Subject: robot construction kit with a working washing machine

Hello,

We sell toys online and want a modular robot construction kit for children of five to eight. Its main model is a front-loading washing machine: a motor turns the drum, and the child turns two knobs and a dial and swings the door. We expect to sell 20,000 kits a year at 89 euros, so the kit may cost 30 euros ex works without cells.

Children must build it and take it apart by hand, without tools, and use the pieces again in other models. The floors of two kits should join. Most of our returns are for lost or broken pieces. The kit ships unbuilt in a carton 230 mm wide inside, which must survive a 1 m drop.

Built and with its door closed, the model must fit a shelf space 230 mm wide, 260 mm deep and 240 mm high. It may weigh 1 kg with cells, and children will pick it up by the top.

The drum needs an opening of at least 60 mm and should spin a 20 g doll's cloth at 250 rpm or more. Children will hold it still while it runs, and that must do no damage. The door should swing through at least 150 degrees and stay where it is left.

Supply is 6 V from AA cells, with 2.4 W in steady running. We want four program buttons, one button that cuts all power, and sockets for two motors and three sensors. Our existing plugs have a 2.54 mm pitch, two-way for motors and three-way for sensors.

The kit is for indoor use and must pass EN 71-1 and EN IEC 62115. The cells may be reached only with a tool, and opening the case must leave no loose fasteners.

The designer's answer:

**What a child does to it**

The cases that size the kit are these:
- **Lifting by the top.** The model weighs about 8 N.
- **A cloth thrown to the drum's mouth.** At 366 rpm (38.3 rad/s) and 36.8 mm radius, 20 g pulls with 0.02 × 38.3² × 0.0368 = 1.1 N.
- **A held drum.** The motor stalls at 2 A.

**Joints without loose pieces**

1. **Pegs are moulded on the blocks.** Separate rivets would also work, but the two walls alone would need 39 of them for the base, the top strips and the front strips. Those are 39 more pieces to lose.

2. **The grid is 8 mm, with 4.4 mm holes.** A peg is 4.34 mm across and slides freely, except over two lands that measure 4.46 mm. The tube springs oval there, for an estimated 10 to 14 N a peg. Most plates are 6.4 mm thick, so two 3.1 mm pegs can enter one hole from opposite faces.

3. **The base has 24 × 24 holes.** It measures 201 mm over its lugs and feet. Lugs repeat every four holes, and the next size, 28 holes, would measure 233 mm and miss the carton. Lugs on two sides drop into a neighbour's notches, and the grid carries on.

**Where everything stands**

4. **Controller on the roof, cells on the left wall.** Only 25 mm of base is free on either side of the cabinet. The 64 mm wide controller can't lie there with its buttons up, but the 20 mm deep battery case fits upright against the wall. The motor unit ends 3.7 mm inside the base's rear edge.

5. **The door hangs outside the right wall.** An L-shaped arm carries it from 13 to 192 degrees off the front plane. A TPE spacer, squeezed by 0.2 mm, provides the friction that holds it. A bracket on the base stops it.

**A drum held only from behind**

6. **Eight plates make the drum.** They stand 40 mm from the axis and leave a 69 mm mouth. Six plates with the same gaps would leave about 47 mm, which is too small. Four arcs close the front. The plate at each seam puts one peg into each of the two arcs, so the plates tie the ring together.

7. **The drum is cantilevered.** Rollers under the mouth would carry it better, but only 5.6 mm is free there. Raising the drum by one pitch would drive it into the pegs under the fascia, which are less than 5 mm above it. Instead, two plates 32 mm apart carry the shaft. They are tied by two side blocks and stand on bars in the base.

8. **The long shaft is PBT-GF30.** The moment at the front bearing is 55 N mm from the drum (105 g estimated, at 53 mm), 21 from the cloth's weight and 113 from its spin, 189 N mm in all. With a second moment of area of about 29 mm⁴, the stress is 189 × 2.9 / 29 = 19 MPa. Each newton of a hand pushing sideways at the mouth adds 11 MPa, so about 10 N could reach the material's strength of roughly 130 MPa. Bending lowers the mouth by about 0.8 mm at 9 GPa, against 2.6 mm for acetal at 2.8 GPa. The whole dip, with play and the other parts' flex, is estimated at 5 mm, so acetal would use up the 5.6 mm.

**Enough torque, little harm**

9. **A common 130 motor drives through 30.6 to 1.** The stages are 28/10, 28/10 and 39/10, which give 11,200 / 30.6 = 366 rpm free.
   - **Needed:** lifting the cloth takes 0.007 N m. Dry bearing friction with the cloth spinning takes about 0.013 N m (14.5 N × 0.3 × 2.9 mm).
   - **Available:** the motor gives 4.15 mN m an ampere, or 0.1 N m at the drum at 80% efficiency. At 0.4 A, less 0.1 A to run itself, that is 0.03 N m. The 1 A starting limit gives 0.09 N m, or 2 N at the drum's rim.
   - **Alternative:** one compound gear fewer gives 10.9 to 1 and about 0.011 N m, which is too little. At 1,026 rpm the cloth would also pull eight times as hard.

10. **A held drum is limited in three steps.** The controller is to pulse the current down to a mean of 1 A for the first second and 0.5 A after that, then switch off after two seconds. Two resettable fuses stand behind it, but the one at the cells is only sure to trip at 1.8 A, about what a held drum draws; a smaller one must be chosen. The MOSFETs are rated for 4 A and the sockets for 3 A, above the motor's 2 A stall.

**Cells behind a screw that stays**

11. **The battery cover hooks in at one end and has one captive M2 screw at the other.** A second, screwed cover shuts in the fuse, the soldered leads and the cord's strain relief, so an adult who changes cells never uncovers them.

**Making**

- **Blocks, strips, knobs, bushes, buttons and housings:** injection-moulded ABS. At 20,000 kits a year the tools pay back, and ABS gives the pegs some spring. Most blocks have 1.5 mm rims, 1.6 mm webs and 1 degree of draft, and part in their middle plane without slides.
- **Shared pieces spread the tool cost.** The kit uses one link bar 7 times, one green block and one 11-hole strip 5 times each, and the roof plate 3 times.
- **Knob and bush:** two slides form each waist.
- **Gears:** moulded in acetal and PA6, so that unlike plastics mesh at the first and last stages.
- **Shafts:** moulded, the short ones in acetal and the long one in PBT-GF30.
- **Gear case and gear plate:** moulded PA6.
- **Tyre, spacer and strain reliefs:** moulded TPE, the reliefs directly on their leads.
- **Contacts:** stamped from 0.3 mm steel strip and nickel-plated. The cell springs are coiled wire.
- **Main board:** FR4, etched, placed and soldered.
- **Bought:** motor, axles, screws, retaining washer, insert, fuses, switches, lamps, sockets, jack, plugs and cells.

**Leads**

- The black cord runs from the bottom of the battery case, up behind the left wall, to a barrel jack at the controller's rear.
- The motor's twin lead is coiled beside the controller and runs over the roof to the motor unit, clear of the drum.

**Assembly and service**

1. The factory builds the motor unit, the controller and the battery case with screws.
2. The child presses the door's stop bracket and the stand's two bars into the base.
3. The drum plates go into the drum back, and the arcs close them. The shaft, stand and motor unit follow, and the whole unit is pressed on its bars.
4. The cabinet is built separately with its knobs, dial and door, then lowered over the drum.
5. The risers, controller and battery case go on, then the two plugs.
6. To reach the drum, unplug the motor's lead and lift the cabinet off again by its walls, one side at a time; pulled by the roof, the roof would come off first.

**Check against the brief**

- **Shelf space:** met. It is about 207 of 230 mm wide, 232 of 260 mm deep with the door at its stop, and 210 of 240 mm high over the motor's lead.
- **Carton width:** met, 201 of 230 mm for the base.
- **Mass:** about 0.8 kg estimated, to be weighed.
- **Drum opening:** met, 69 mm against 60.
- **Drum speed with 20 g:** 366 rpm free and, at 0.3 A on a full 6 V, 366 × 1.7 / 1.9 = 327 rpm against 250; loaded speed to be tested.
- **Door:** swing met, 179 degrees against 150; its hold is to be tested.
- **6 V and 2.4 W:** four cells in series give 6 V, and 0.4 A gives 2.4 W. The current is to be tested.
- **Buttons and sockets:** number met, with four program buttons, one power button, two motor sockets and three sensor sockets at 2.54 mm pitch. The board's transistors, which are to cut all power, its chips and its fuse aren't in the model yet and must be laid out.
- **Joining floors:** met by the lugs and notches.
- **Lost or broken pieces:** moulded pegs can't get lost, but the eight loose bushes can and need spares; the pegs' strength and wear must still be worked out.
- **Building by hand and lifting by the top:** to be tested. The weakest joint at the top, three pegs under a wall's strip, should hold about 30 N against 8 N. One side of the cabinet takes 60 to 84 N to press on or pull off; if a child can't, some pegs must lose their lands.
- **Held drum:** to be tested. The current limit and cut-off depend on firmware still to be written, and the long shaft needs side stops or steel against a hand's push.
- **Cell access:** met, one captive screw.
- **1 m drop, EN 71-1 and EN IEC 62115:** to be tested.
- **30 euros:** not costed. Shared blocks, tools mostly without slides, a stock motor and plain plastic bearings serve it.

Three more weak spots stay open:
- Peg grip depends on moulds that hold 0.02 mm; if trial mouldings miss it, the lands must be recut.
- The drum's mouth may come within about 0.6 mm of the base. Tighter shaft holes or a stiffer stand must win room.
- The door stops 13 degrees short of the front plane and covers only the lower part of the mouth. It needs a longer arm leg and a shallower bracket to close, and a taller plate hung higher to cover.

design.py (build123d, millimetres) builds the pieces and their assembly, and ends with product, the parts list, where each made piece names the folder of its shop programs. Its other words: bodies: what moves as one, the first standing still; joins: how the copies of a body hold; joints: a tree, each at 0 in the pose drawn; flexible: thin and springy; stops: copies that meet at the end of a range; couples: gears, screws, belts and cables; cables: drawn only; order: each copy with the way it comes from, and how far; show: about six seconds of the product at work; yearly: how many are made in a year; spec: the ratings, loads, sizes and flows of such a product; drives: what moves each axis; tools: tool points with their payload. Part 1 of 3:

FILE: design.py
"""Construction kit, built as the washing machine."""

from functools import cache
from math import acos, asin, atan2, copysign, cos, degrees, hypot, pi, radians, sin, tan

from build123d import *
from build123d.topology import SkipClean


# The kit's grid
PITCH = 8
THICK = 6.4  # of the plates
EDGE = 6.4  # from the last hole to a block's edge
HOLE = 4.4
PEG, PEG_LENGTH, LEAD_IN = HOLE - 0.06, 3.1, 0.4
# A peg slides in its hole but for two opposite lands, over which the tube springs oval: 10 to 14 N a peg, in and out.
# The moulds hold lands and holes to 0.02, as a kit's do
LAND_SPAN, LAND_WIDTH, LAND_LENGTH = HOLE + 0.06, 0.8, 1.2
PEG_CORE = 1.6
SHAFT_HOLE = 6
TUBE, SHAFT_TUBE = 7, 10  # outsides of the tubes round the holes
RIM, WEB = 1.5, 1.6
DRAFT = 1
SHUT_OFF, LEAN = 5, 3  # where the mould's steel shuts on steel: at a notch's edges, and on inside faces that run out of an open end
STRIP_WIDTH, STRIP_THICK, STRIP_RECESS = 14.6, 3.2, 0.7
BAR_HOLES, LINK_THICK, LINK_SOCKET = 7, 4.8, 3.2

# Six-point shafts and what sits on them
STAR_ROOT, STAR_APEX, SHAFT_D = 1.95, 3.25, 5.75
# A star bore grips two opposite points and springs oval, so that 20 to 30 N slide it; the flanks carry the torque
STAR_GRIP, STAR_SLIP, STAR_PLAY = 0.03, 0.03, 0.04  # a side: at those two points, at the other four, at the flanks
SHORT_SHAFT, LONG_SHAFT = 32, 64
BUSH_D, BUSH_WAIST, BUSH_FLANGE, BUSH_LENGTH = 10.4, 8.2, 1.5, 6.4
SPACER_LENGTH, SPACER_SQUEEZE = 3.4, 0.2  # as fitted
END_PLAY, RUNNING = 0.2, 0.2

# Base
BASE_HOLES, LUG_STEP = 24, 4
BASE_RIM, BASE_GAP = 1.2, 0.2  # the gap to a neighbouring base, whose holes go on with the grid
LUG_D, LUG_NECK, SOCKET_D, SOCKET_DEPTH, FOOT = 7.4, 4, 10.4, 4.8, 4.4
DIAMOND_TIP, DIAMOND_WAIST = 2.6, 1.55
DECK = FOOT + THICK
BRACKET_X = 10 * PITCH
BRACKET_WIDTH, BRACKET_THICK, BRACKET_REACH, BRACKET_HEIGHT, BRACKET_HOLE_Z = 11, 3.2, PITCH + EDGE, 19.6, 7.2

# Cabinet
WALL_ROWS, ROOF_HOLES = 21, 11
LEFT_X, RIGHT_X, MIDDLE_Y = 4 * PITCH, 21 * PITCH, 8 * PITCH
WALL_STEP = 4 * PITCH
FRONT_Y, REAR_Y = MIDDLE_Y - 5 * PITCH, MIDDLE_Y + 5 * PITCH


def row_z(row):
    """Height of a row of the walls' holes."""
    return DECK + EDGE + (row - 1) * PITCH


def half(holes):
    """From a block's middle to its edge."""
    return (holes - 1) * PITCH / 2 + EDGE


WALL_Z, FASCIA_Z, LINK_Z = row_z(11), row_z(16), row_z(20)
GREEN_X = RIGHT_X - THICK / 2 - half(3)
FASCIA_X = GREEN_X - 8 * PITCH
ROOF_X, ROOF_Z = FASCIA_X + 2 * PITCH, FASCIA_Z + half(5) + THICK / 2
RISER_STEP = 2 * PITCH

# Knobs and dial
KNOB_XS = (FASCIA_X - 3 * PITCH, FASCIA_X + PITCH)
KNOB_D, KNOB_REAR_D, KNOB_BARREL, KNOB_LENGTH = 30, 28.4, 24, 18
KNOB_WALL, KNOB_DISH, KNOB_LIP, PIP_CIRCLE, PIP_D = 1.8, 2, 3.2, 15.2, 1.6
HUB_D = 9.2  # round a star bore
DIAL_D, DIAL_WIDTH, DIAL_WALL, DIAL_HOLE_R, DIAL_WELL = 38, 11.2, 1.8, 11.3, 10.8
DIAL_BOSS = 0.8  # stands the rim off the strips behind it
BEAD_HEIGHT, BEAD_WIDTH = 0.5, 2  # keeps the tyre on
TYRE_D, TYRE_WIDTH, TYRE_STRETCH, TREAD, TREAD_RIBS = 45, 10.8, 0.4, 0.6, 60

# Drum
DRUM_X, DRUM_Z = 12 * PITCH, DECK + LINK_THICK + half(ROOF_HOLES)
DRUM_R, DRUM_TURN = 5 * PITCH, 18  # to the plates' middles; the ring's seams off level
RING_IN, RING_OUT, RING_RIM, RING_RECESS, RING_SEAM = 34.6, 45.6, 1.2, (1.2, 3), 0.5
BACK_R = 44.4  # clears the stand's link bar by 2
# The drum's stand: two roof plates on link bars, with a green block as a cheek on each side
STAND_YS = (14 * PITCH, 18 * PITCH)
CHEEKS = ((-1, 3 * PITCH), (1, 4 * PITCH))  # side, and height over the shaft
HUB_FRONT, HUB_REAR = 8, -4  # from the back's middle plane
BACK_Y = STAND_YS[0] - THICK / 2 - END_PLAY + HUB_REAR
DRUM_Y = BACK_Y - STRIP_THICK / 2 - half(11)
SHAFT_Y = BACK_Y - HUB_FRONT

# Door
HINGE_X, HINGE_Z = RIGHT_X + THICK / 2 + half(3), row_z(5)
ARM_Z = HINGE_Z - THICK - SPACER_LENGTH
ARM_LEG, ARM_RUN = 4 * PITCH, 10 * PITCH
ARM_WEB, ARM_CORNER = 4, 3  # carry a hand's push round the elbow
DOOR_OFFSET = ARM_LEG - EDGE - THICK / 2
DOOR_OPEN, DOOR_WIDEST = 36, 192  # degrees from the cabinet's front

# Motor unit: output at the origin, z to the rear
MODULE, SHIFT, BACKLASH = 0.5, 0.3, 0.08
PINION_TEETH, WHEEL_TEETH, OUTPUT_TEETH = 10, 28, 39
MOTOR_RPM = 11200
MOTOR_OFFSET, SLOW_ANGLE = 27, 106.5
CASE_WIDTH, CASE_LOW, CASE_HIGH, CASE_CORNER, CASE_WALL = 26, -16, 40, 2, 1.6
CASE_DEPTH, CASE_FILLET = 14.6, CASE_WALL / 2
TAIL_D, TAIL_HEIGHT, TAIL_BORE, TAIL_WINDOW, TAIL_WALL = 23, 14, 20.8, 8.6, 1.3
RECESS_D, RECESS_FLAT, RECESS_CORNER, EAR_GAP = 22.4, 13, 1.2, 13.6
CASE_SCREW, CASE_SCREW_INSET, CASE_BOSS, CASE_GRIP = (2.2, 13, 4.2, 1.8), 3.8, 7.2, 6  # sunk in the face that is pegged on
CASE_PEGS = [(x, y) for x in (-PITCH, PITCH) for y in (0, 3 * PITCH)]  # on the grid: the output meets any block's shaft hole
SLIM_PEG = HOLE - 0.4  # the first peg locates; the others bear on their lands alone, as diamond pins do
FACE_WIDTH, GEAR_GAP, GEAR_FLOAT = 3, 0.5, 0.3
AXLE_D, AXLE_LENGTH, AXLE_BOSS, AXLE_CAP, AXLE_Z, AXLE_PLAY = 2, 14, 4.4, 3.8, 0.9, 0.15
JOURNAL_D, COLLAR_D = 8, 9.2
CAN_D, CAN_FLATS, CAN_LENGTH, NOSE_D, NUB_D, NUB_LENGTH, SPINDLE_LENGTH = 20.1, 15.1, 25, 6.15, 10, 2.3, 9.4  # 130 motor
BELL_LENGTH, TERMINAL_X = 5, 2.5
MOTOR_Z = CASE_DEPTH + CASE_WALL
STAGE = FACE_WIDTH + GEAR_GAP
TAIL_Z = MOTOR_Z + CAN_LENGTH + NUB_LENGTH + END_PLAY
SHELL_Z = TAIL_Z + TAIL_WALL - TAIL_HEIGHT
RECESS_Y = RECESS_FLAT - RECESS_D / 2
OUTPUT_Z = 2 * CASE_WALL
SLOW_Z, FAST_Z, PINION_Z = (OUTPUT_Z - 0.1 + k * STAGE for k in range(3))
NEAR = MODULE * (PINION_TEETH + WHEEL_TEETH) / 2
FAR = MODULE * (PINION_TEETH + OUTPUT_TEETH) / 2
CASE_SCREWS = [(way * (CASE_WIDTH / 2 - CASE_SCREW_INSET), y) for way in (-1, 1) for y in (CASE_LOW + CASE_SCREW_INSET, CASE_HIGH - CASE_SCREW_INSET)]
CASE_SEAT = MOTOR_Z + CASE_GRIP - CASE_SCREW[1]
LEAD_Y, LEAD_Z = MOTOR_OFFSET - 8.3, MOTOR_Z + 3.7  # where the leads leave, in the side wall

# Controller: origin under its middle
BOX_WIDTH, BOX_LENGTH, BOX_HEIGHT, BOX_SEAM, BOX_WALL = 64, 92.8, 22.4, 10.8, 2
BOX_TOP_R, BOX_BOTTOM_R, BOX_END_R = 7, 3, 1.2
BOX_SOCKET, BOX_FLOOR, LIP_HEIGHT, LIP_THICK = 3.2, 4.8, 1.6, 0.95
NOTCH_WIDTH, NOTCH_DEPTH = 4.8, 2
PRY_X, PRY_WIDTH, PRY_HEIGHT = -14.8, 7.6, 1.4
LABEL = (28, 9, -19)  # width, depth, y
BOARD_WIDTH, BOARD_LENGTH, BOARD_THICK, BOARD_Z, BOARD_CORNER = 58, 86, 1.6, 7.5, 2
BOARD_TOP = BOARD_Z + BOARD_THICK
BOX_SCREWS = [(x, y) for x in (-3 * PITCH, 3 * PITCH) for y in (-4 * PITCH, 4 * PITCH)]
BOARD_POSTS = [(0, 20), (-12, 8), (12, 8), (0, -28)]
SMALL_BOSS, SMALL_PILOT, SMALL_CLEAR, SMALL_WELL = 4.8, 1.7, 2.4, 4.8
BOX_SCREW = (2.2, 13, 4.2, 1.8)
MODE_XS, MODE_Y, LAMP_Y = [(k - 1.5) * 12.4 for k in range(4)], 14.8, 2
POWER_AT, POWER_LAMP_AT, COLLAR = (0, 30), (0, 39.2), (12, 2)
LAMPS = [(x, LAMP_Y) for x in MODE_XS]
BUTTON_D, BUTTON_FLANGE, BUTTON_PROUD, POWER_PROUD = 7.2, 9.2, 1.1, 5.6
BUTTON_FLAT = 4.2  # from the axis: sinks the gate's scar in the flange
MODE_TRAVEL, POWER_LATCHED, POWER_TRAVEL, STEM_D = 0.3, 1.5, 2.3, 3.4
FLANGE_GAP, POWER_RECESS = 0.5, 1.2  # the lid never holds a button down
MODE_SEAT = BOX_HEIGHT - BOX_WALL - FLANGE_GAP
POWER_SEAT = MODE_SEAT + POWER_RECESS
TACT, LATCHING = (6, 6, 3.5, 13), (9.8, 9.2, 8, 17.5)  # width, depth, body, over the stem
LAMP_D, LAMP_PROUD = 3, 2.3
PIN_PITCH, PIN_D, SOCKET_BODY, SOCKET_HEIGHT, PLUG_HEIGHT = 2.54, 0.64, 8.5, 12.5, 12  # 0.1 inch headers; spacers raise the sockets into the lid
MOTOR_WAYS, SENSOR_WAYS, SOCKET_MOUTH, PORT_WIDTH, PORT_ENDS = 2, 3, 1.7, 3.8, 2.4
MOTOR_PORTS = [(-20.6, -19), (20.6, -19)]
SENSOR_PORTS = [(x, -37.6) for x in (-14.8, 0, 14.8)]
JACK_X, JACK_Y, JACK_AXIS, JACK_SIZE, BARREL_D = 16, 44, 6.5, (9, 14.4, 11), 5.5  # 5.5 x 2.1 barrel jack
JACK_PINS, JACK_HOLE = [(0, -13.7), (0, -7.7), (-4.7, -10.7)], 1.6  # from its mouth
POWER_PLUG_D, POWER_PLUG_LENGTH, POWER_PLUG_ARM = 10, 16.5, 21

# Battery case: origin in the middle of its back
PACK_WIDTH, PACK_LENGTH, PACK_HEIGHT, PACK_SEAM, PACK_WALL = 66, 85, 20, 5.5, 1.6
PACK_FRONT_R, PACK_BACK_R, PACK_INSET = 9, 4.5, 0.6
PACK_PEGS = [(x, y) for x in (-3 * PITCH, 3 * PITCH) for y in (-4 * PITCH, 4 * PITCH)]
PACK_CEILING, END_WALL_Y = PACK_HEIGHT - PACK_WALL, PACK_LENGTH / 2 - PACK_INSET - PACK_WALL / 2
PACK_LIP = (1, 48, 2)  # thick, long, high: inside each long seam
PACK_BOSS, PACK_BOSS_Y, PACK_BOSS_Z, WELL_FLOOR = 6.6, 35, 13.4, 1.2
PACK_SCREW, PACK_THREAD, PACK_NECK = (2, 8, 4, 1.6), 3, 1.5  # captive M2: only its tip is threaded
RETAINER, INSERT = (PACK_NECK - 0.04, 4, 0.4), (3, 4)  # bore, outside, thick; outside, long
PACK_SEAT = PACK_HEIGHT - PACK_SCREW[3] - 0.2
HOOK_XS, HOOK_WIDTH, HOOK_THICK, HOOK_BITE = (-12, 12), 7.6, 1.8, 1.6
LEDGE_Y, LEDGE_Z = 38.2, PACK_CEILING - 0.1 - HOOK_THICK
CELL_D, CELL_LENGTH, CELL_STEP = 14.3, 50.3, 14.8  # AA
CELL_XS, CELL_Z = [(k - 1.5) * CELL_STEP for k in range(4)], PACK_WALL + CELL_D / 2
CELL_WAYS = (-1, 1, -1, 1)  # the end, along y, that is plus
CONTACT_THICK, CONTACT_HEIGHT, CONTACT_WIDTH, CONTACT_HOLE = 0.3, 14.4, 13.2, 1.6
BARB, BARB_YS = 0.25, (2, 3.6, 4)
DIMPLE_D, DIMPLE_HEIGHT = 2.2, 0.8  # meets a cell's plus, or centres a spring
# 4.3 N on the cell, 2.6 N on the shortest; a knock closes it solid at 7 N, well inside its elastic range
SPRING_D, SPRING_WIRE, SPRING_COILS, SPRING_FREE, SPRING_FITTED = 5, 0.5, 4.5, 7.8, 5
CONTACT_FACE = (DIMPLE_HEIGHT + CELL_LENGTH + SPRING_FITTED) / 2
CONTACT_Y = CONTACT_FACE + CONTACT_THICK
BACKING, PARTITION, PARTITION_HEIGHT = 1, 1.2, 13.4
FUSE_D, FUSE_THICK, FUSE_PITCH, FUSE_WIRE, FUSE_REACH, FUSE_SHORT = 7.4, 3, 5.1, 0.5, 7, 4.2
CORD_D, WIRE_D, CORD_X, CORD_Z, RELIEF_WAIST, RELIEF_D, RELIEF_BLOCK = 3, 1.2, -10, 10, 5, 7, 2.4
RELIEF_NOTCH = RELIEF_WAIST - 0.5  # squeezes the waist
GUARD_WIDTH, GUARD_WALL, GUARD_FOOT, GUARD_TOP, EAR_X, EAR_Z = 50.6, 1.3, 1.1, PACK_CEILING - 0.3, 27.6, 8  # the lead cover
GUARD_YS = (PACK_WALL / 2 + 0.4 - END_WALL_Y, -CONTACT_Y - BACKING - PARTITION - 0.3)
GUARD_SCREW, GUARD_SCREWS = (2.2, 6.5, 4.2, 1.8), [(way * EAR_X, sum(GUARD_YS) / 2) for way in (1, -1)]

UP = (Align.CENTER, Align.CENTER, Align.MIN)
DOWN = (Align.CENTER, Align.CENTER, Align.MAX)


def polar(radius, angle):
    return radius * cos(radians(angle)), radius * sin(radians(angle))


def line_of(count):
    return [(k - (count - 1) / 2) * PITCH for k in range(count)]


def grid(columns, rows):
    return [(x, y) for x in line_of(columns) for y in line_of(rows)]


def odd(count):
    return line_of(count)[::2]


def even(count):
    return line_of(count)[1::2]


def turned(*profile):
    """A solid of revolution about z, from (radius, z) corners."""
    with BuildPart() as part:
        with BuildSketch(Plane.XZ):
            Polygon(*profile, align=None)
        revolve(axis=Axis.Z)
    return part.part


def post(diameter, root, tip, draft=DRAFT):
    """A drafted post of that diameter at the height root, narrowing to the height tip."""
    return turned((0, root), (diameter / 2, root), (diameter / 2 - abs(tip - root) * tan(radians(draft)), tip), (0, tip))


def tapered(sketch, start, end, draft=DRAFT):
    """The sketch, drawn from the height start to the height end and narrowing by the draft."""
    with BuildPart() as part:
        with BuildSketch(Plane.XY.offset(start)):
            add(sketch)
        extrude(amount=end - start, taper=draft)
    return part.part


def rounded(width, length, radius, x=0, y=0):
    with BuildSketch() as sketch:
        with Locations((x, y)):
            RectangleRounded(width, length, radius)
    return sketch.sketch


def rib(width, length, x, y, root, tip):
    """A drafted rib on a floor."""
    with BuildSketch() as sketch:
        with Locations((x, y)):
            Rectangle(width, length)
    return tapered(sketch.sketch, root, tip, DRAFT / 2)


def mouth(diameter, depth):
    """A notch's outline: round about the origin, and opening toward -y with its edges leaning."""
    x, y = polar(diameter / 2, SHUT_OFF)
    wide = x + (y + depth) * tan(radians(SHUT_OFF))
    with BuildSketch() as sketch:
        with BuildLine():
            Polyline((-x, y), (-wide, -depth), (wide, -depth), (x, y))
            ThreePointArc((x, y), (0, diameter / 2), (-x, y))
        make_face()
    return sketch.sketch


def top_edges(part):
    return part.faces().sort_by(Axis.Z)[-1].edges()


def floor_edges(part):
    return part.faces().sort_by(Axis.Z)[0].edges()


@cache
def peg(length=PEG_LENGTH, diameter=PEG):
    """Along z, with its two lands on y."""
    r, land = diameter / 2, min(LAND_LENGTH, length - 2 * LEAD_IN)
    with BuildPart() as part:
        add(turned((0, -0.5), (LAND_SPAN / 2, -0.5), (LAND_SPAN / 2, land), (r - 0.02, land + LEAD_IN), (0, land + LEAD_IN)))
        Box(LAND_WIDTH, 2 * HOLE, 2 * HOLE, mode=Mode.INTERSECT)
        add(turned((0, -0.5), (r, -0.5), (r, length - LEAD_IN), (r - LEAD_IN, length), (0, length)))
    return part.part


@cache
def tube(diameter, thick):
    """The solid round a hole, drafted both ways from the block's middle plane."""
    tip = diameter / 2 - thick / 2 * tan(radians(DRAFT))
    return turned((0, -thick / 2), (tip, -thick / 2), (diameter / 2, 0), (tip, thick / 2), (0, thick / 2))


@cache
def star(slip=0.0, play=0.0, grip=0.0):
    """The shafts' six-point section; with slip at the points, play at the flanks and grip at the two points on x, a bore for it."""
    with BuildSketch() as sketch:
        Polygon(*[polar(STAR_ROOT + play if k % 2 else STAR_APEX + 2 * play, 30 * k) for k in range(12)], align=None)
        Circle(SHAFT_D / 2 + slip, mode=Mode.INTERSECT)
        if grip:
            Rectangle(2 * SHAFT_D, STAR_ROOT, mode=Mode.SUBTRACT)
            add(star(-grip, play) & Rectangle(2 * SHAFT_D, STAR_ROOT, mode=Mode.PRIVATE))
    return sketch.sketch


def star_bore(start, end, seat=None):
    """The star bore, with a lead-in at both ends. A long one grips round the height seat and is drafted beyond."""
    low, high = (start, end) if seat is None else (max(start, seat - PEG_LENGTH), min(end, seat + PEG_LENGTH))
    with BuildPart() as part:
        add(tapered(star(STAR_SLIP, STAR_PLAY, STAR_GRIP), low, high, 0))
        for root, tip in ((low, start), (high, end)):
            if root != tip:
                add(tapered(star(STAR_SLIP + 0.02, STAR_PLAY + 0.02), root, tip, -DRAFT / 2))
        for z, way in ((start, 1), (end, -1)):
            add(turned((0, z), (STAR_ROOT + LEAD_IN, z), (0, z + way * (STAR_ROOT + LEAD_IN))))
    return part.part


def on_edges(columns, rows, left=(), right=(), low=(), high=()):
    """Places for pegs that point out of a block's four edges, with their lands across the row."""
    x, y = half(columns), half(rows)
    return ([Location((-x, v, 0), (0, -90, 90)) for v in left] + [Location((x, v, 0), (0, 90, 90)) for v in right]
            + [Location((u, -y, 0), (90, 0, 0)) for u in low] + [Location((u, y, 0), (-90, 0, 0)) for u in high])


def outline(columns, rows):
    return rounded(2 * half(columns), 2 * half(rows), 0.8)


def block(shape, holes, shaft_holes=(), pegs=(), cored_pegs=(), shaft_tube=SHAFT_TUBE, thick=THICK, web=WEB):
    """A block of the kit: a rim, a web in the middle plane, a tube round each hole and pegs on the edges."""
    small = [h for h in holes if h not in shaft_holes]
    with BuildSketch() as pocket:
        add(shape)
        offset(amount=-RIM, kind=Kind.INTERSECTION)
    with BuildPart() as part:
        extrude(shape, amount=thick / 2, both=True, taper=DRAFT)
        add([tapered(pocket.sketch, way * thick / 2, way * web / 2) for way in (1, -1)], mode=Mode.SUBTRACT)
        add([Pos(*h) * tube(TUBE, thick) for h in small] + [Pos(*h) * tube(shaft_tube, thick) for h in shaft_holes]
            + [place * peg() for place in pegs] + [place * Rot(0, 0, 90) * peg() for place in cored_pegs])
        bores = [(h, HOLE) for h in small] + [(h, SHAFT_HOLE) for h in shaft_holes] + [(tuple((p * Pos(0, 0, 1.1)).position)[:2], PEG_CORE) for p in cored_pegs]
        with BuildSketch(Plane.XY.offset(-THICK)):
            add([Pos(*at) * Circle(d / 2, mode=Mode.PRIVATE) for at, d in bores])
        extrude(amount=2 * THICK, mode=Mode.SUBTRACT, clean=False)
    return part.part


# Blocks

def make_base_plate():
    """Underside on z = 0, the hole of column i and row j at i and j pitches."""
    span, side = BASE_HOLES * PITCH, LUG_STEP * PITCH
    middle = (span + PITCH) / 2
    stations = range(2 * PITCH, span, side)
    lugs = [(s, 0) for s in stations] + [(0, s) for s in stations]
    notches = [(s, span + PITCH / 2) for s in stations] + [(span + PITCH / 2, s) for s in stations]
    sockets = [(s, span) for s in stations] + [(span, s) for s in stations]
    # a socket under each notch takes the neighbour's peg and is a foot
    foot = turned((HOLE / 2, 0), (SOCKET_D / 2, 0), (SOCKET_D / 2 - 0.1, -FOOT), (HOLE / 2 + 0.05, -FOOT))
    with BuildSketch() as diamond:
        with BuildLine():
            for angle in range(0, 360, 90):
                ThreePointArc(polar(DIAMOND_TIP, angle), polar(DIAMOND_WAIST, angle + 45), polar(DIAMOND_TIP, angle + 90))
        make_face()
    with BuildPart() as tile:
        Box(side, side, THICK, align=UP)
        with GridLocations(PITCH, PITCH, LUG_STEP, LUG_STEP):
            Cylinder(HOLE / 2, THICK, align=UP, mode=Mode.SUBTRACT)
        opening = Location((0, 0, THICK), (180, 0, 0)) * tapered(diamond.sketch, 0, THICK, DRAFT / 2)
        with GridLocations(PITCH, PITCH, LUG_STEP + 1, LUG_STEP + 1):
            add(opening, mode=Mode.SUBTRACT)
    # the outermost openings end in the rim
    lattice = span - 2 * BASE_RIM
    inside = Location((0, 0, THICK), (180, 0, 0)) * rib(lattice, lattice, 0, 0, 0, THICK)
    *inner, outermost = [k * side - (span - side) / 2 for k in range(1, span // side)]
    corner, border = [Pos(x, outermost) * tile.part.solid() & inside for x in (outermost, 0)]
    tiles = [Rot(0, 0, angle) * piece for angle in range(0, 360, 90) for piece in (corner, *[Pos(x, 0) * border for x in inner])]
    tiles += [Pos(x, y) * tile.part.solid() for x in inner for y in inner]
    with BuildPart() as frame:
        add(tapered(rounded(span - BASE_GAP, span - BASE_GAP, 0.6, middle, middle), 0, THICK))
        add([Pos(*at) * post(LUG_D, 0, THICK) for at in lugs])
        add([Location((x, y, 0), 0 if x > y else -90) * rib(LUG_NECK, PITCH / 4, 0, PITCH / 2, 0, THICK) for x, y in lugs])
        add([Location((x, y, 0), (180, 0, 0 if x > y else 90)) * peg(FOOT) for x, y in lugs])
        add([Pos(*at) * post(HOLE + 0.04, THICK, THICK - SOCKET_DEPTH, DRAFT / 2) for at in lugs], mode=Mode.SUBTRACT)
        add(Pos(middle, middle) * inside, mode=Mode.SUBTRACT)
    with SkipClean():
        with BuildPart() as part:
            add(frame.part.fuse(*[Pos(middle, middle) * piece for piece in tiles], glue=True), clean=False)
            # notches for the lugs of a neighbouring base
            add([Location((x, y, THICK), (180, 0, 0 if y > x else 90)) * rib(PITCH + 0.1, 2 * PITCH + 0.1, 0, 0, 0, THICK) for x, y in notches], mode=Mode.SUBTRACT)
            add([Pos(*at) * foot for at in sockets])
    return part.part


def long_plate(columns):
    return block(outline(columns, 3), grid(columns, 3), pegs=on_edges(columns, 3, left=odd(3), right=even(3), low=even(columns), high=odd(columns)))


def make_wall_plate():
    return long_plate(WALL_ROWS)


def make_drum_plate():
    return long_plate(11)


def make_fascia_plate():
    top = odd(11)[::2]
    return block(outline(11, 5), grid(11, 5), [(x, 0) for x in odd(11)], on_edges(11, 5, left=odd(5), high=top[1:]), on_edges(11, 5, right=even(5), low=even(11)[::2], high=top[:1]))


def make_roof_plate():
    n = ROOF_HOLES
    return block(outline(n, n), grid(n, n), [(0, 0)], on_edges(n, n, left=even(n), right=odd(n), low=odd(n), high=even(n)))


def make_door_plate():
    return block(outline(11, 5), grid(11, 5), [(0, 0)], on_edges(11, 5, left=odd(5), right=even(5), low=even(11), high=odd(11)))


def make_green_block():
    return block(outline(3, 5), grid(3, 5), [(0, y) for y in odd(5)], on_edges(3, 5, left=odd(5), right=odd(5)), on_edges(3, 5, low=odd(3), high=odd(3)))


def make_door_arm():
    """The hinge is at the origin; the short leg runs to -y and the long one to -x."""
    run = [(-x, -ARM_LEG) for x in range(0, ARM_RUN + 1, PITCH)]
    leg = [(0, -y) for y in range(PITCH, ARM_LEG, PITCH)]
    with BuildSketch() as shape:
        Polygon((EDGE, EDGE), (-EDGE, EDGE), (-EDGE, EDGE - ARM_LEG), (-ARM_RUN - EDGE, EDGE - ARM_LEG), (-ARM_RUN - EDGE, -ARM_LEG - EDGE), (EDGE, -ARM_LEG - EDGE), align=None)
        corners = shape.vertices().sort_by_distance((-EDGE, EDGE - ARM_LEG))
        fillet(corners[1:], 0.8)
        fillet(shape.vertices().sort_by_distance(corners[0])[0], ARM_CORNER)
    pegs = [Location((x, y - EDGE, 0), (90, 0, 0)) for x, y in run[::2]] + [Location((x, y + EDGE, 0), (-90, 0, 0)) for x, y in run[3::2]]
    with BuildPart() as part:
        add(block(shape.sketch, run + leg, [run[5]], pegs, [Location((-ARM_RUN - EDGE, -ARM_LEG, 0), (0, -90, 90))], web=ARM_WEB))
        add(tube(SHAFT_TUBE, THICK))
        add(star_bore(-THICK / 2, THICK / 2), mode=Mode.SUBTRACT)
    return part.part


def bar(thick, faces):
    """A bar of one row, with hollow pegs on one face (sockets on the other) or on both."""
    places = [(x, 0) for x in odd(BAR_HOLES)]
    with BuildPart() as part:
        add(block(outline(BAR_HOLES, 1), grid(BAR_HOLES, 1), thick=thick))
        with Locations(*[(*at, -thick / 2) for at in places]):
            Cylinder(HOLE / 2 + 0.2, thick if faces == 2 else thick - LINK_SOCKET, align=UP)
        add([Location((*at, -thick / 2), (180, 0, 0)) * peg() for at in places])
        if faces == 2:
            add([Pos(*at, thick / 2) * peg() for at in places])
        add([Pos(*at) * post(PEG_CORE + 0.5, way * (thick / 2 + PEG_LENGTH), 0) for at in places for way in (1, -1)], mode=Mode.SUBTRACT)
    return part.part


def make_link_bar():
    return bar(LINK_THICK, 1)


def make_riser_bar():
    return bar(THICK, 2)


def strip(holes):
    length = 2 * half(holes)
    with BuildPart() as part:
        extrude(rounded(length, STRIP_WIDTH, 1.6), amount=STRIP_THICK / 2, both=True, taper=DRAFT)
        fillet(part.edges().group_by(Axis.Z)[0] + part.edges().group_by(Axis.Z)[-1], 0.5)
        panel = rounded(length - 2 * RIM, STRIP_WIDTH - 2 * RIM, 0.6)
        add([tapered(panel, way * STRIP_THICK / 2, way * (STRIP_THICK / 2 - STRIP_RECESS), 5) for way in (1, -1)], mode=Mode.SUBTRACT)
        with Locations(*grid(holes, 1)):
            add(tube(TUBE, STRIP_THICK))
        # the holes of the next pitch nick both ends
        with Locations(*grid(holes + 2, 1)):
            Cylinder(HOLE / 2, STRIP_THICK, mode=Mode.SUBTRACT)
    return part.part


def make_long_strip():
    return strip(WALL_ROWS)


def make_middle_strip():
    return strip(11)


def make_short_strip():
    return strip(5)


def bracket_upright():
    return tapered(rounded(BRACKET_WIDTH, BRACKET_THICK, 0.6, 0, BRACKET_THICK / 2 - BRACKET_REACH), -BRACKET_THICK, BRACKET_HEIGHT, DRAFT / 2)


def make_stop_bracket():
    """The origin is where the lug's peg enters the foot."""
    with BuildPart() as part:
        add(tapered(rounded(BRACKET_WIDTH, BRACKET_REACH + 1.5 * PITCH, 0.6, 0, (1.5 * PITCH - BRACKET_REACH) / 2), -BRACKET_THICK, 0, DRAFT / 2))
        add(bracket_upright())
        add([Location((0, -BRACKET_REACH, BRACKET_HOLE_Z + way * PITCH), (90, 0, 0)) * peg() for way in (1, -1)])
        add(Pos(0, PITCH, 0) * peg())  # enters the base's first row
        add(Location((0, -PITCH, -BRACKET_THICK), (180, 0, 0)) * peg(FOOT - BRACKET_THICK))
        Cylinder(HOLE / 2, 3 * BRACKET_THICK, mode=Mode.SUBTRACT)
        with Locations((0, -BRACKET_REACH, BRACKET_HOLE_Z)):
            Cylinder(HOLE / 2, 3 * BRACKET_THICK, rotation=(90, 0, 0), mode=Mode.SUBTRACT)
    return part.part


# Drum

def station(angle, across):
    """Where a drum plate at that angle has an end peg."""
    return tuple(Vector(DRUM_R, across).rotate(Axis.Z, angle))[:2]


def quarter(inner, outer, clear):
    with BuildSketch() as sketch:
        Circle(outer)
        Circle(inner, mode=Mode.SUBTRACT)
        with Locations((clear, clear)):
            Rectangle(outer, outer, align=Align.MIN, mode=Mode.INTERSECT)
        fillet(sketch.vertices(), 0.5)
    return sketch.sketch


def make_ring_arc():
    """A quarter of the ring round the drum's mouth; its face looks to +z."""
    ends = [station(0, PITCH), station(90, -PITCH)]
    holes = ends + [station(45, across) for across in line_of(3)]
    panel = quarter(RING_IN + RING_RIM, RING_OUT - RING_RIM, RING_RIM + RING_SEAM / 2)
    with BuildPart() as part:
        extrude(quarter(RING_IN, RING_OUT, RING_SEAM / 2), amount=THICK / 2, both=True, taper=DRAFT)
        add([tapered(panel, way * THICK / 2, way * (THICK / 2 - depth)) for way, depth in zip((1, -1), RING_RECESS)], mode=Mode.SUBTRACT)
        add([Pos(*h) * tube(TUBE + 0.6, THICK) for h in holes])
        # two ribs tie each end hole to the arc's end
        with Locations(*[(DRUM_R + side, PITCH / 2, 0) for side in (-2.6, 2.6)], *[Location((PITCH / 2, DRUM_R + side, 0), 90) for side in (-2.6, 2.6)]):
            Box(1, PITCH - 1, THICK / 2, align=UP)
        with Locations(*holes):
            Cylinder(HOLE / 2, THICK, mode=Mode.SUBTRACT)
    return part.part


def make_drum_back():
    """The kit's round plate: holes on the grid, a ring of holes like the arcs', and a hub for a shaft. It closes the drum."""
    rim = [station(angle, across) for angle in range(0, 360, 45) for across in line_of(3)]
    field = [at for at in grid(9, 9) if 0 < hypot(*at) < DRUM_R - TUBE + 0.5]
    with BuildSketch() as disc:
        Circle(BACK_R)
    with BuildPart() as part:
        add(block(disc.sketch, rim + field, thick=STRIP_THICK, web=STRIP_THICK - 2 * STRIP_RECESS))
        add([post(SHAFT_TUBE, 0, end) for end in (HUB_FRONT, HUB_REAR)])
        add(star_bore(HUB_REAR, HUB_FRONT, HUB_REAR + PEG_LENGTH), mode=Mode.SUBTRACT)
    return part.part


# Shafts, bushes and wheels

def shaft(length):
    r = SHAFT_D / 2
    with BuildPart() as part:
        extrude(star(), amount=length)
        add(turned((0, 0), (r - 0.5, 0), (r + 0.5, 1), (r + 0.5, length - 1), (r - 0.5, length), (0, length)), mode=Mode.INTERSECT)
    return part.part


def make_short_shaft():
    return shaft(SHORT_SHAFT)


def make_long_shaft():
    """Glass-filled, so that it is stiff enough to carry the drum from behind."""
    return shaft(LONG_SHAFT)


def make_bush():
    r, waist, f, length = BUSH_D / 2, BUSH_WAIST / 2, BUSH_FLANGE, BUSH_LENGTH
    with BuildPart() as part:
        add(turned((0, 0), (r - 0.1, 0), (r, f), (waist, f + 0.6), (waist, length - f - 0.6), (r, length - f), (r - 0.1, length), (0, length)))
        add(star_bore(0, length), mode=Mode.SUBTRACT)
        with Locations((r / 2, 0, 0), (r / 2, 0, length)):
            Box(r - 1.8, 1, 1.6, mode=Mode.SUBTRACT)  # marks a point of the star
    return part.part


def make_spacer():
    """A soft bush, 55 Shore A, squeezed between the door's arm and the hinge block: its friction keeps the door where it is set."""
    free = SPACER_LENGTH + SPACER_SQUEEZE
    with BuildPart() as part:
        add(Pos(0, 0, free / 2) * tube(BUSH_D, free))
        add(star_bore(0, free), mode=Mode.SUBTRACT)
    return part.part


def knob_room():
    """The hollow behind a knob's face."""
    r, hub, top = KNOB_BARREL / 2 - KNOB_WALL, HUB_D / 2, KNOB_LENGTH - KNOB_DISH - KNOB_WALL
    with BuildPart() as part:
        add(turned((hub - 0.2, 0), (r + 0.1, 0), (r - 0.15, top), (hub + 0.05, top)))
        fillet(top_edges(part), KNOB_WALL / 2)
    return part.part


def make_knob():
    r, rear, barrel, face, lip = KNOB_D / 2, KNOB_REAR_D / 2, KNOB_BARREL / 2, KNOB_LENGTH - KNOB_DISH, KNOB_LENGTH - KNOB_LIP
    with BuildPart() as part:
        add(turned((0, 0), (rear - 0.1, 0), (rear, KNOB_WALL), (barrel, KNOB_WALL + 0.3), (barrel, lip - 0.6), (r, lip), (r - 0.1, KNOB_LENGTH),
                   (r - KNOB_WALL, KNOB_LENGTH), (r - KNOB_WALL - 0.3, face), (0, face)))
        fillet([edge for edges in part.edges().filter_by(GeomType.CIRCLE).group_by(Axis.Z)[-2:] for edge in edges], 0.5)
        with Locations((0, 0, face - 0.3)):
            with PolarLocations(PIP_CIRCLE / 2, 6):
                Sphere(PIP_D / 2)
        add(knob_room(), mode=Mode.SUBTRACT)
        add(Rot(0, 0, 30) * star_bore(0, face, face - 2), mode=Mode.SUBTRACT)
    return part.part


def dial_room():
    """The hollow behind the dial's face."""
    r, top, step, well = DIAL_D / 2 - DIAL_WALL, DIAL_WIDTH - DIAL_WALL, DIAL_WIDTH - BUSH_LENGTH - WEB, DIAL_WELL / 2 + 1.3
    with BuildPart() as part:
        add(turned((HUB_D / 2, 0), (r, 0), (r - 0.15, top), (well, top), (well - 0.1, step), (HUB_D / 2 + 0.05, step)))
        with PolarLocations(DIAL_HOLE_R, 4):
            add(post(TUBE, top, 0), mode=Mode.SUBTRACT)
    return part.part


def make_dial_hub():
    r, middle, bead = DIAL_D / 2, DIAL_WIDTH / 2, BEAD_WIDTH / 2
    with BuildPart() as part:
        add(turned((0, 0), (r - 0.08, 0), (r, middle - bead), (r + BEAD_HEIGHT, middle), (r, middle + bead), (r - 0.08, DIAL_WIDTH), (0, DIAL_WIDTH)))
        add(dial_room(), mode=Mode.SUBTRACT)
        add(post(HUB_D, 0, -DIAL_BOSS))
        add(post(DIAL_WELL + 0.1, DIAL_WIDTH, DIAL_WIDTH - BUSH_LENGTH), mode=Mode.SUBTRACT)
        with PolarLocations(DIAL_HOLE_R, 4):
            add([post(HOLE + 0.1, z, middle, DRAFT / 2) for z in (0, DIAL_WIDTH)], mode=Mode.SUBTRACT)
        add(Rot(0, 0, 90) * star_bore(-DIAL_BOSS, DIAL_WIDTH - BUSH_LENGTH), mode=Mode.SUBTRACT)
    return part.part


def make_tyre():
    bore, r, side, bead = DIAL_D / 2 - TYRE_STRETCH, TYRE_D / 2, TYRE_WIDTH / 2, BEAD_WIDTH / 2
    with BuildPart() as part:
        add(turned((bore, -side), (r - 1.2, -side), (r - 0.4, 0.8 - side), (r, 2 - side), (r, side - 2), (r - 0.4, side - 0.8), (r - 1.2, side),
                   (bore, side), (bore, bead), (bore + BEAD_HEIGHT, 0), (bore, -bead)))
        with PolarLocations(r, TREAD_RIBS, 180 / TREAD_RIBS):
            Box(2 * TREAD, 1.1, TYRE_WIDTH, mode=Mode.SUBTRACT)
    return part.part


# Motor unit

def meeting(a, ra, b, rb):
    """The point at ra from a and rb from b, to the left of the way from a to b."""
    d = hypot(b[0] - a[0], b[1] - a[1])
    x, y = polar(ra, bearing(a, b) + degrees(acos((ra * ra + d * d - rb * rb) / (2 * ra * d))))
    return a[0] + x, a[1] + y


def bearing(a, b):
    return degrees(atan2(b[1] - a[1], b[0] - a[0]))


def meshed(a, turn, teeth, b, mate):
    """The turn of the gear of mate teeth at b that meshes with the gear at a."""
    line = bearing(a, b)
    return line + 180 + 180 / mate - (turn - line) * teeth / mate


MOTOR_AT = (0, MOTOR_OFFSET)
SLOW_AT = polar(FAR, SLOW_ANGLE)
FAST_AT = meeting(MOTOR_AT, NEAR, SLOW_AT, NEAR)


def teeth(count, shift):
    """Involute teeth at 20 degrees, one of them on +x."""
    pitch, pressure = MODULE * count / 2, radians(20)
    base, tip, root = pitch * cos(pressure), pitch + MODULE * (1 + shift), pitch - MODULE * (1.25 - shift)
    involute = lambda angle: tan(angle) - angle
    thick = (pi * MODULE / 2 + 2 * shift * MODULE * tan(pressure) - BACKLASH / 2) / (2 * pitch)
    wide = lambda r: degrees(thick + involute(pressure) - involute(acos(min(base / r, 1))))
    start = max(base, root)
    radii = (start, (2 * start + tip) / 3, tip)
    edges = []
    for k in range(count):
        a, b = 360 * k / count, 360 * (k + 1) / count
        rising, falling = [polar(r, a - wide(r)) for r in radii], [polar(r, a + wide(r)) for r in radii[::-1]]
        floor = [polar(root, (a + b) / 2 + way * 0.3 * (b - a - 2 * wide(start))) for way in (-1, 1)] if start > root else []
        gap = [falling[-1], *floor, polar(start, b - wide(start))]
        edges += [Edge.make_three_point_arc(*rising), Edge.make_line(rising[-1], falling[0]), Edge.make_three_point_arc(*falling), *map(Edge.make_line, gap, gap[1:])]
    return Face(Wire(edges))


def make_pinion():
    with BuildPart() as part:
        extrude(teeth(PINION_TEETH, SHIFT), amount=FACE_WIDTH + 0.8)
        add(turned((0, 0), (AXLE_D / 2 - 0.025, 0), (AXLE_D / 2 - 0.025, FACE_WIDTH + 0.5), (AXLE_D / 2 + 0.3, FACE_WIDTH + 0.8), (0, FACE_WIDTH + 0.8)), mode=Mode.SUBTRACT)
    return part.part


def make_compound_gear():
    with BuildPart() as part:
        extrude(teeth(PINION_TEETH, SHIFT), amount=STAGE + 0.1)
        extrude(Pos(0, 0, STAGE + 0.1) * teeth(WHEEL_TEETH, -SHIFT), amount=FACE_WIDTH)
        Cylinder((AXLE_D + AXLE_PLAY) / 2, 3 * STAGE, align=UP, mode=Mode.SUBTRACT)
    return part.part


def make_output_gear():
    low, high, end = CASE_WALL + END_PLAY, CASE_DEPTH - END_PLAY, MOTOR_Z - GEAR_GAP
    j, c = JOURNAL_D / 2, COLLAR_D / 2
    with BuildPart() as part:
        extrude(Pos(0, 0, OUTPUT_Z) * teeth(OUTPUT_TEETH, -SHIFT), amount=FACE_WIDTH - 0.1)
        add(turned((0, 0.2), (j - 0.3, 0.2), (j, 0.5), (j, low), (c, low), (c, OUTPUT_Z + FACE_WIDTH - 0.1), (c - 0.08, high), (j, high), (j, end - 0.3), (j - 0.3, end), (0, end)))
        add(star_bore(0.2, end, OUTPUT_Z + FACE_WIDTH), mode=Mode.SUBTRACT)
    return part.part


def case_outline():
    return rounded(CASE_WIDTH, CASE_HIGH - CASE_LOW, CASE_CORNER, 0, (CASE_HIGH + CASE_LOW) / 2)


def case_hollow(low, boss, rim, bottom):
    """The room inside the walls from y = low on, drafted from the height rim to the height bottom; a screw's boss fills each corner."""
    high = CASE_HIGH - CASE_WALL
    with BuildPart() as part:
        with BuildSketch(Plane.XY.offset(rim)) as sketch:
            with Locations((0, (low + high) / 2)):
                Rectangle(CASE_WIDTH - 2 * CASE_WALL, high - low)
            with Locations(*[(x + copysign(boss / 2, x), y + copysign(boss / 2, y)) for x, y in CASE_SCREWS]):
                RectangleRounded(2 * boss, 2 * boss, boss / 2, mode=Mode.SUBTRACT)
            fillet([v for v in sketch.vertices() if abs(v.X) > CASE_WIDTH / 2 - CASE_WALL - 0.1 or not low + 0.1 < v.Y < high - 0.1], 1.25 * CASE_FILLET)
        extrude(amount=bottom - rim)
        draft(part.faces().sort_by(Axis.Z)[1:-1], Plane.XY.offset(rim), copysign(DRAFT / 2, bottom - rim))
        fillet(top_edges(part) if bottom > rim else floor_edges(part), CASE_FILLET)
    return part.part


def gear_case_room():
    with BuildPart() as part:
        add(case_hollow(CASE_LOW + CASE_WALL, CASE_BOSS, CASE_DEPTH, CASE_WALL))
        add([Pos(*at) * post(AXLE_BOSS, CASE_WALL, z - 0.1) for at, z in ((SLOW_AT, SLOW_Z), (FAST_AT, FAST_Z))], mode=Mode.SUBTRACT)
    return part.part


def make_gear_case():
    first, *others = CASE_PEGS
    with BuildPart() as part:
        add(tapered(case_outline(), CASE_DEPTH, 0))
        add(gear_case_room(), mode=Mode.SUBTRACT)
        add([Location((*first, 0), (180, 0, 0)) * peg()] + [Location((*at, 0), bearing(first, at)) * Rot(180, 0, 0) * peg(diameter=SLIM_PEG) for at in others])
        Cylinder((JOURNAL_D + RUNNING) / 2, CASE_WALL, align=UP, mode=Mode.SUBTRACT)
        with Locations(*[(*at, AXLE_Z) for at in (SLOW_AT, FAST_AT)]):
            Cylinder(AXLE_D / 2 - 0.02, CASE_DEPTH, align=UP, mode=Mode.SUBTRACT)
        with Locations(*CASE_SCREWS):
            add([post(SMALL_WELL, 0, CASE_SEAT, DRAFT / 2), post(SMALL_CLEAR + 0.1, CASE_DEPTH, CASE_SEAT, DRAFT / 2)], mode=Mode.SUBTRACT)
    return part.part


def lead_notch(play=0):
    """The grommet's notch in the side wall, open toward the gear plate."""
    with BuildPart() as part:
        with BuildSketch(Plane.YZ.offset(-CASE_WIDTH / 2 - CASE_WALL)):
            with Locations((LEAD_Y, LEAD_Z)):
                add(mouth(RELIEF_NOTCH - play, LEAD_Z - MOTOR_Z))
        extrude(amount=3 * CASE_WALL)
    return part.part


def make_gear_plate():
    with BuildPart() as part:
        add(tapered(case_outline(), CASE_DEPTH, MOTOR_Z))
        add([Pos(*at) * post(AXLE_CAP, CASE_DEPTH, z + STAGE + FACE_WIDTH + GEAR_FLOAT, DRAFT / 2) for at, z in ((SLOW_AT, SLOW_Z), (FAST_AT, FAST_Z))])
        # two ribs hold the motor by its flats
        add([rib(6, 1.2, 0, MOTOR_OFFSET + way * (CAN_FLATS / 2 + 0.68), MOTOR_Z, MOTOR_Z + 3) for way in (1, -1)])
        # a tongue closes the grommet's notch
        add(rib(CASE_WALL - 0.2, 2 * RELIEF_NOTCH, (CASE_WALL - CASE_WIDTH) / 2, LEAD_Y, MOTOR_Z, LEAD_Z - RELIEF_NOTCH / 2) & lead_notch(0.2))
        for at, d in [((0, 0), JOURNAL_D + RUNNING), (MOTOR_AT, NOSE_D + 0.1)] + [(s, SMALL_CLEAR + 0.1) for s in CASE_SCREWS]:
            with Locations(at):
                Cylinder(d / 2, MOTOR_Z, align=UP, mode=Mode.SUBTRACT)
        # blind holes here and in the case keep the axles in
        with Locations(SLOW_AT, FAST_AT):
            Cylinder(AXLE_D / 2 + 0.025, AXLE_Z + AXLE_LENGTH + GEAR_FLOAT, align=UP, mode=Mode.SUBTRACT)
    return part.part


def recess():
    """The pocket beside the boss: round at the case's end, square toward the boss."""
    r = RECESS_D / 2
    with BuildSketch() as sketch:
        with Locations((0, RECESS_Y)):
            Circle(r)
            Rectangle(2 * r, r, align=(Align.CENTER, Align.MIN))
        fillet(sketch.vertices().group_by(Axis.Y)[-1], RECESS_CORNER)
    return sketch.sketch


def spandrels():
    """The two corners between the pocket's round wall and the case's sides, which are cored out."""
    r = RECESS_D / 2
    with BuildSketch() as sketch:
        with Locations((0, RECESS_Y)):
            Rectangle(2 * r, r, align=(Align.CENTER, Align.MAX))
            Circle(r + TAIL_WALL, mode=Mode.SUBTRACT)
        fillet(sketch.vertices(), 0.6)
    return sketch.sketch


def motor_shell_room():
    ceiling = SHELL_Z - CASE_WALL
    with BuildPart() as tail:
        add(post(TAIL_BORE, ceiling - CASE_WALL, TAIL_Z))
        fillet(top_edges(tail), TAIL_WALL / 2)
        # a ring under the boss's face centres the end bell
        add(post(NUB_D + 2.4, TAIL_Z, TAIL_Z - NUB_LENGTH) - post(NUB_D + 0.25, TAIL_Z - NUB_LENGTH, TAIL_Z), mode=Mode.SUBTRACT)
    with BuildPart() as part:
        add([case_hollow(RECESS_FLAT + CASE_WALL, SMALL_BOSS, MOTOR_Z, ceiling), Pos(*MOTOR_AT) * tail.part, lead_notch()])
    return part.part


def make_motor_shell():
    floor, end = MOTOR_Z + CASE_WALL, RECESS_Y - RECESS_D / 2 - CASE_WALL
    with BuildPart() as pocket:
        add(tapered(recess(), SHELL_Z, floor))
        fillet(floor_edges(pocket), CASE_FILLET)
    with BuildPart() as part:
        add(tapered(case_outline(), MOTOR_Z, SHELL_Z))
        # two ears stand out at the pocket's end
        add(tapered(rounded(EAR_GAP, 2 * (end - CASE_LOW), CASE_FILLET, 0, CASE_LOW), SHELL_Z, MOTOR_Z), mode=Mode.SUBTRACT)
        add(Pos(*MOTOR_AT) * post(TAIL_D, SHELL_Z, TAIL_Z + TAIL_WALL))
        fillet(top_edges(part), 0.6)
        add([motor_shell_room(), pocket.part, tapered(spandrels(), SHELL_Z, floor)], mode=Mode.SUBTRACT)
        with Locations(*CASE_SCREWS):
            add(post(SMALL_PILOT + 0.1, MOTOR_Z, SHELL_Z - 2 * CASE_WALL, DRAFT / 2), mode=Mode.SUBTRACT)
        # the motor's end bell shows in the boss
        with Locations((*MOTOR_AT, TAIL_Z)):
            Cylinder(TAIL_WINDOW / 2, TAIL_WALL, align=UP, mode=Mode.SUBTRACT)
    return part.part


# Controller

def trough(width, length, seam, end, radius, end_radius=0, draft=DRAFT):
    """One half of a housing, drafted from its seam, with its two long edges rounded."""
    with BuildPart() as part:
        with BuildSketch(Plane.XY.offset(seam)):
            Rectangle(width, length)
        extrude(amount=end - seam, taper=draft)
        fillet(part.edges().group_by(Axis.Z)[-1 if end > seam else 0].filter_by(Axis.Y), radius)
        if end_radius:
            fillet([e for e in part.edges() if abs(e.center().Y) > length / 2 - 1 and abs(e.center().Z - seam) > 0.1], end_radius)
    return part.part


def lap(inset):
    return rounded(BOX_WIDTH - 2 * inset, BOX_LENGTH - 2 * inset, 0.5)


def jack_slot(bottom):
    """The way for the power plug through the rear wall."""
    with BuildPart() as part:
        with BuildSketch(Plane.XZ.offset(BOX_WALL + 0.3 - BOX_LENGTH / 2)):
            with Locations((JACK_X, BOARD_TOP + JACK_AXIS)):
                add(mouth(BARREL_D + 0.8, BOARD_TOP + JACK_AXIS - bottom))
        extrude(amount=-2 * BOX_WALL)
    return part.part


def controller_base_room():
    with BuildPart() as part:
        add(tapered(lap(BOX_WALL), BOX_SEAM + LIP_HEIGHT, BOX_FLOOR))
        add([Pos(*at) * post(SMALL_BOSS + 0.6, BOX_FLOOR, BOARD_Z) for at in BOX_SCREWS] + [Pos(*at) * post(2.4, BOX_FLOOR, BOARD_Z) for at in BOARD_POSTS], mode=Mode.SUBTRACT)
    return part.part

def make_controller_base():
    sockets = grid(BAR_HOLES, ROOF_HOLES)
    with BuildPart() as part:
        add(trough(BOX_WIDTH, BOX_LENGTH, BOX_SEAM, 0, BOX_BOTTOM_R, BOX_END_R))
        add(tapered(lap(BOX_WALL - LIP_THICK), BOX_SEAM, BOX_SEAM + LIP_HEIGHT))
        add(controller_base_room(), mode=Mode.SUBTRACT)
        add(rib(BARREL_D + 1.2, 3 * BOX_WALL, JACK_X, BOX_LENGTH / 2 - BOX_WALL, BOX_SEAM + 2 * LIP_HEIGHT, BOX_SEAM + 0.8), mode=Mode.SUBTRACT)
        # the underside takes pegs on the kit's grid
        add(tapered(rounded(2 * half(BAR_HOLES) - TUBE, 2 * half(ROOF_HOLES) - TUBE, 1), 0, BOX_SOCKET), mode=Mode.SUBTRACT)
        with Locations(*sockets):
            add(post(TUBE, BOX_SOCKET, 0))
        add([Pos(*at) * (post(SMALL_WELL, 0, BOX_SOCKET) if at in BOX_SCREWS else post(HOLE, 0, BOX_SOCKET, 0)) for at in sockets]
            + [rib(NOTCH_WIDTH, 2 * NOTCH_DEPTH, x, way * BOX_LENGTH / 2, 0, BOX_SOCKET) for x in line_of(BAR_HOLES) for way in (1, -1)], mode=Mode.SUBTRACT)
        with Locations(*BOX_SCREWS):
            add(post(SMALL_CLEAR + 0.15, BOX_SOCKET, BOARD_Z), mode=Mode.SUBTRACT)
    return part.part


def controller_lid_room():
    ceiling = BOX_HEIGHT - BOX_WALL
    with BuildPart() as part:
        add(trough(BOX_WIDTH - 2 * BOX_WALL, BOX_LENGTH - 2 * BOX_WALL, BOX_SEAM, ceiling, BOX_TOP_R - BOX_WALL, BOX_WALL / 2))
        add(tapered(lap(BOX_WALL - LIP_THICK - 0.1), BOX_SEAM, BOX_SEAM + LIP_HEIGHT + 0.2))
        add([Pos(*POWER_AT) * post(BUTTON_FLANGE + 0.7, ceiling, ceiling + POWER_RECESS), jack_slot(BOX_SEAM), rib(PRY_WIDTH, BOX_WALL + 0.6, PRY_X, -BOX_LENGTH / 2, BOX_SEAM, BOX_SEAM + PRY_HEIGHT)])
        add([Pos(*at) * post(SMALL_BOSS, ceiling, BOX_SEAM, DRAFT / 2) for at in BOX_SCREWS], mode=Mode.SUBTRACT)
    return part.part


def make_controller_lid():
    ceiling = BOX_HEIGHT - BOX_WALL
    with BuildPart() as part:
        add(trough(BOX_WIDTH, BOX_LENGTH, BOX_SEAM, BOX_HEIGHT, BOX_TOP_R, BOX_END_R))
        add(Pos(*POWER_AT) * post(COLLAR[0], BOX_HEIGHT, BOX_HEIGHT + COLLAR[1], 5))
        fillet(part.edges().group_by(Axis.Z)[-1], 0.6)
        add(controller_lid_room(), mode=Mode.SUBTRACT)
        add([Pos(*at) * post(SMALL_BOSS, ceiling, BOARD_TOP, DRAFT / 2) for at in BOX_SCREWS])
        add([Pos(*at) * post(SMALL_PILOT + 0.1, BOARD_TOP, BOARD_TOP + 9, DRAFT / 2) for at in BOX_SCREWS], mode=Mode.SUBTRACT)
        add(tapered(rounded(LABEL[0], LABEL[1], 2, 0, LABEL[2]), BOX_HEIGHT, BOX_HEIGHT - 0.25), mode=Mode.SUBTRACT)
        with BuildSketch(Plane.XY.offset(ceiling)):
            with Locations(POWER_AT, *[(x, MODE_Y) for x in MODE_XS]):
                Circle(BUTTON_D / 2 + 0.2)
            with Locations(POWER_LAMP_AT, *LAMPS):
                Circle(LAMP_D / 2 + 0.15)
            with Locations(*MOTOR_PORTS):
                RectangleRounded(PORT_WIDTH, MOTOR_WAYS * PIN_PITCH + PORT_ENDS, 0.4)
            with Locations(*SENSOR_PORTS):
                RectangleRounded(SENSOR_WAYS * PIN_PITCH + PORT_ENDS, PORT_WIDTH, 0.4)
        extrude(amount=BOX_WALL + COLLAR[1], mode=Mode.SUBTRACT)
    return part.part


def button(proud, switch, seat):
    """A cap that is pressed on its switch's stem; its flange, under z = 0, keeps it in the lid."""
    r, top, stem = BUTTON_D / 2, BOX_HEIGHT + proud - seat, BOARD_TOP + switch[3] - seat
    bore = STEM_D / 2 - 0.02
    with BuildPart() as part:
        add(turned((bore + 0.3, -1), (BUTTON_FLANGE / 2, -1), (BUTTON_FLANGE / 2, 0), (r, 0), (r - top * tan(radians(DRAFT)), top), (0, top), (0, stem), (bore, stem), (bore, -0.7)))
        fillet(part.edges().filter_by(GeomType.CIRCLE).group_by(Axis.Z)[-1], 0.9)
        split(bisect_by=Plane.YZ.offset(BUTTON_FLAT), keep=Keep.BOTTOM)
    return part.part


def make_mode_button():
    return button(BUTTON_PROUD, TACT, MODE_SEAT)


def make_power_button():
    return button(POWER_PROUD, LATCHING, POWER_SEAT)


def make_main_board():
    with BuildPart() as part:
        with BuildSketch():
            RectangleRounded(BOARD_WIDTH, BOARD_LENGTH, BOARD_CORNER)
            with Locations(*BOX_SCREWS):
                Circle(SMALL_CLEAR / 2, mode=Mode.SUBTRACT)
            with Locations(*[(JACK_X + x, JACK_Y + y) for x, y in JACK_PINS]):
                Circle(JACK_HOLE / 2, mode=Mode.SUBTRACT)
        extrude(amount=BOARD_THICK)
    return part.part


# Battery case

def battery_tray_room():
    return trough(PACK_WIDTH - 2 * PACK_WALL, PACK_LENGTH + 2, PACK_SEAM, PACK_WALL, PACK_BACK_R - PACK_WALL)


def under_cover(gap=0):
    """The room under the cover's shell, less a gap."""
    return trough(PACK_WIDTH - 2 * (PACK_WALL + gap), PACK_LENGTH + 2, PACK_SEAM, PACK_CEILING - gap, PACK_FRONT_R - PACK_WALL, draft=LEAN)


def cord_notch(bottom):
    with BuildPart() as part:
        with BuildSketch(Plane.XZ.offset(PACK_LENGTH / 2)):
            with Locations((CORD_X, CORD_Z)):
                Circle(RELIEF_NOTCH / 2)
                Trapezoid(RELIEF_NOTCH, bottom - CORD_Z, 91, align=(Align.CENTER, Align.MIN))
        extrude(amount=-2 * PACK_WALL)
    return part.part


def before_ledges(gap=0):
    """All that lies before the ledges' leaning fronts."""
    return Location((0, LEDGE_Y - gap, PACK_CEILING), (-LEAN, 0, 0)) * Box(PACK_WIDTH, PITCH, 3 * PACK_HEIGHT, align=(Align.CENTER, Align.MAX, Align.CENTER), mode=Mode.PRIVATE)


def hook_pockets():
    """The room under each ledge, open through the back."""
    return [rib(HOOK_WIDTH + 0.9, 2 * HOOK_BITE + 0.7, x, LEDGE_Y, 0, LEDGE_Z) - before_ledges(0.02) for x in HOOK_XS]


def root_fillet(length, y, way):
    """The fillet between the tray's floor and the face at y of a cross wall, on the side that way."""
    r = PACK_WALL / 2
    with BuildPart() as part:
        with Locations((0, y + way * r / 4, PACK_WALL + r / 4)):
            Box(length, 1.5 * r, 1.5 * r)
        with Locations((0, y + way * r, PACK_WALL + r)):
            Cylinder(r, length, rotation=(0, 90, 0), mode=Mode.SUBTRACT)
    return part.part
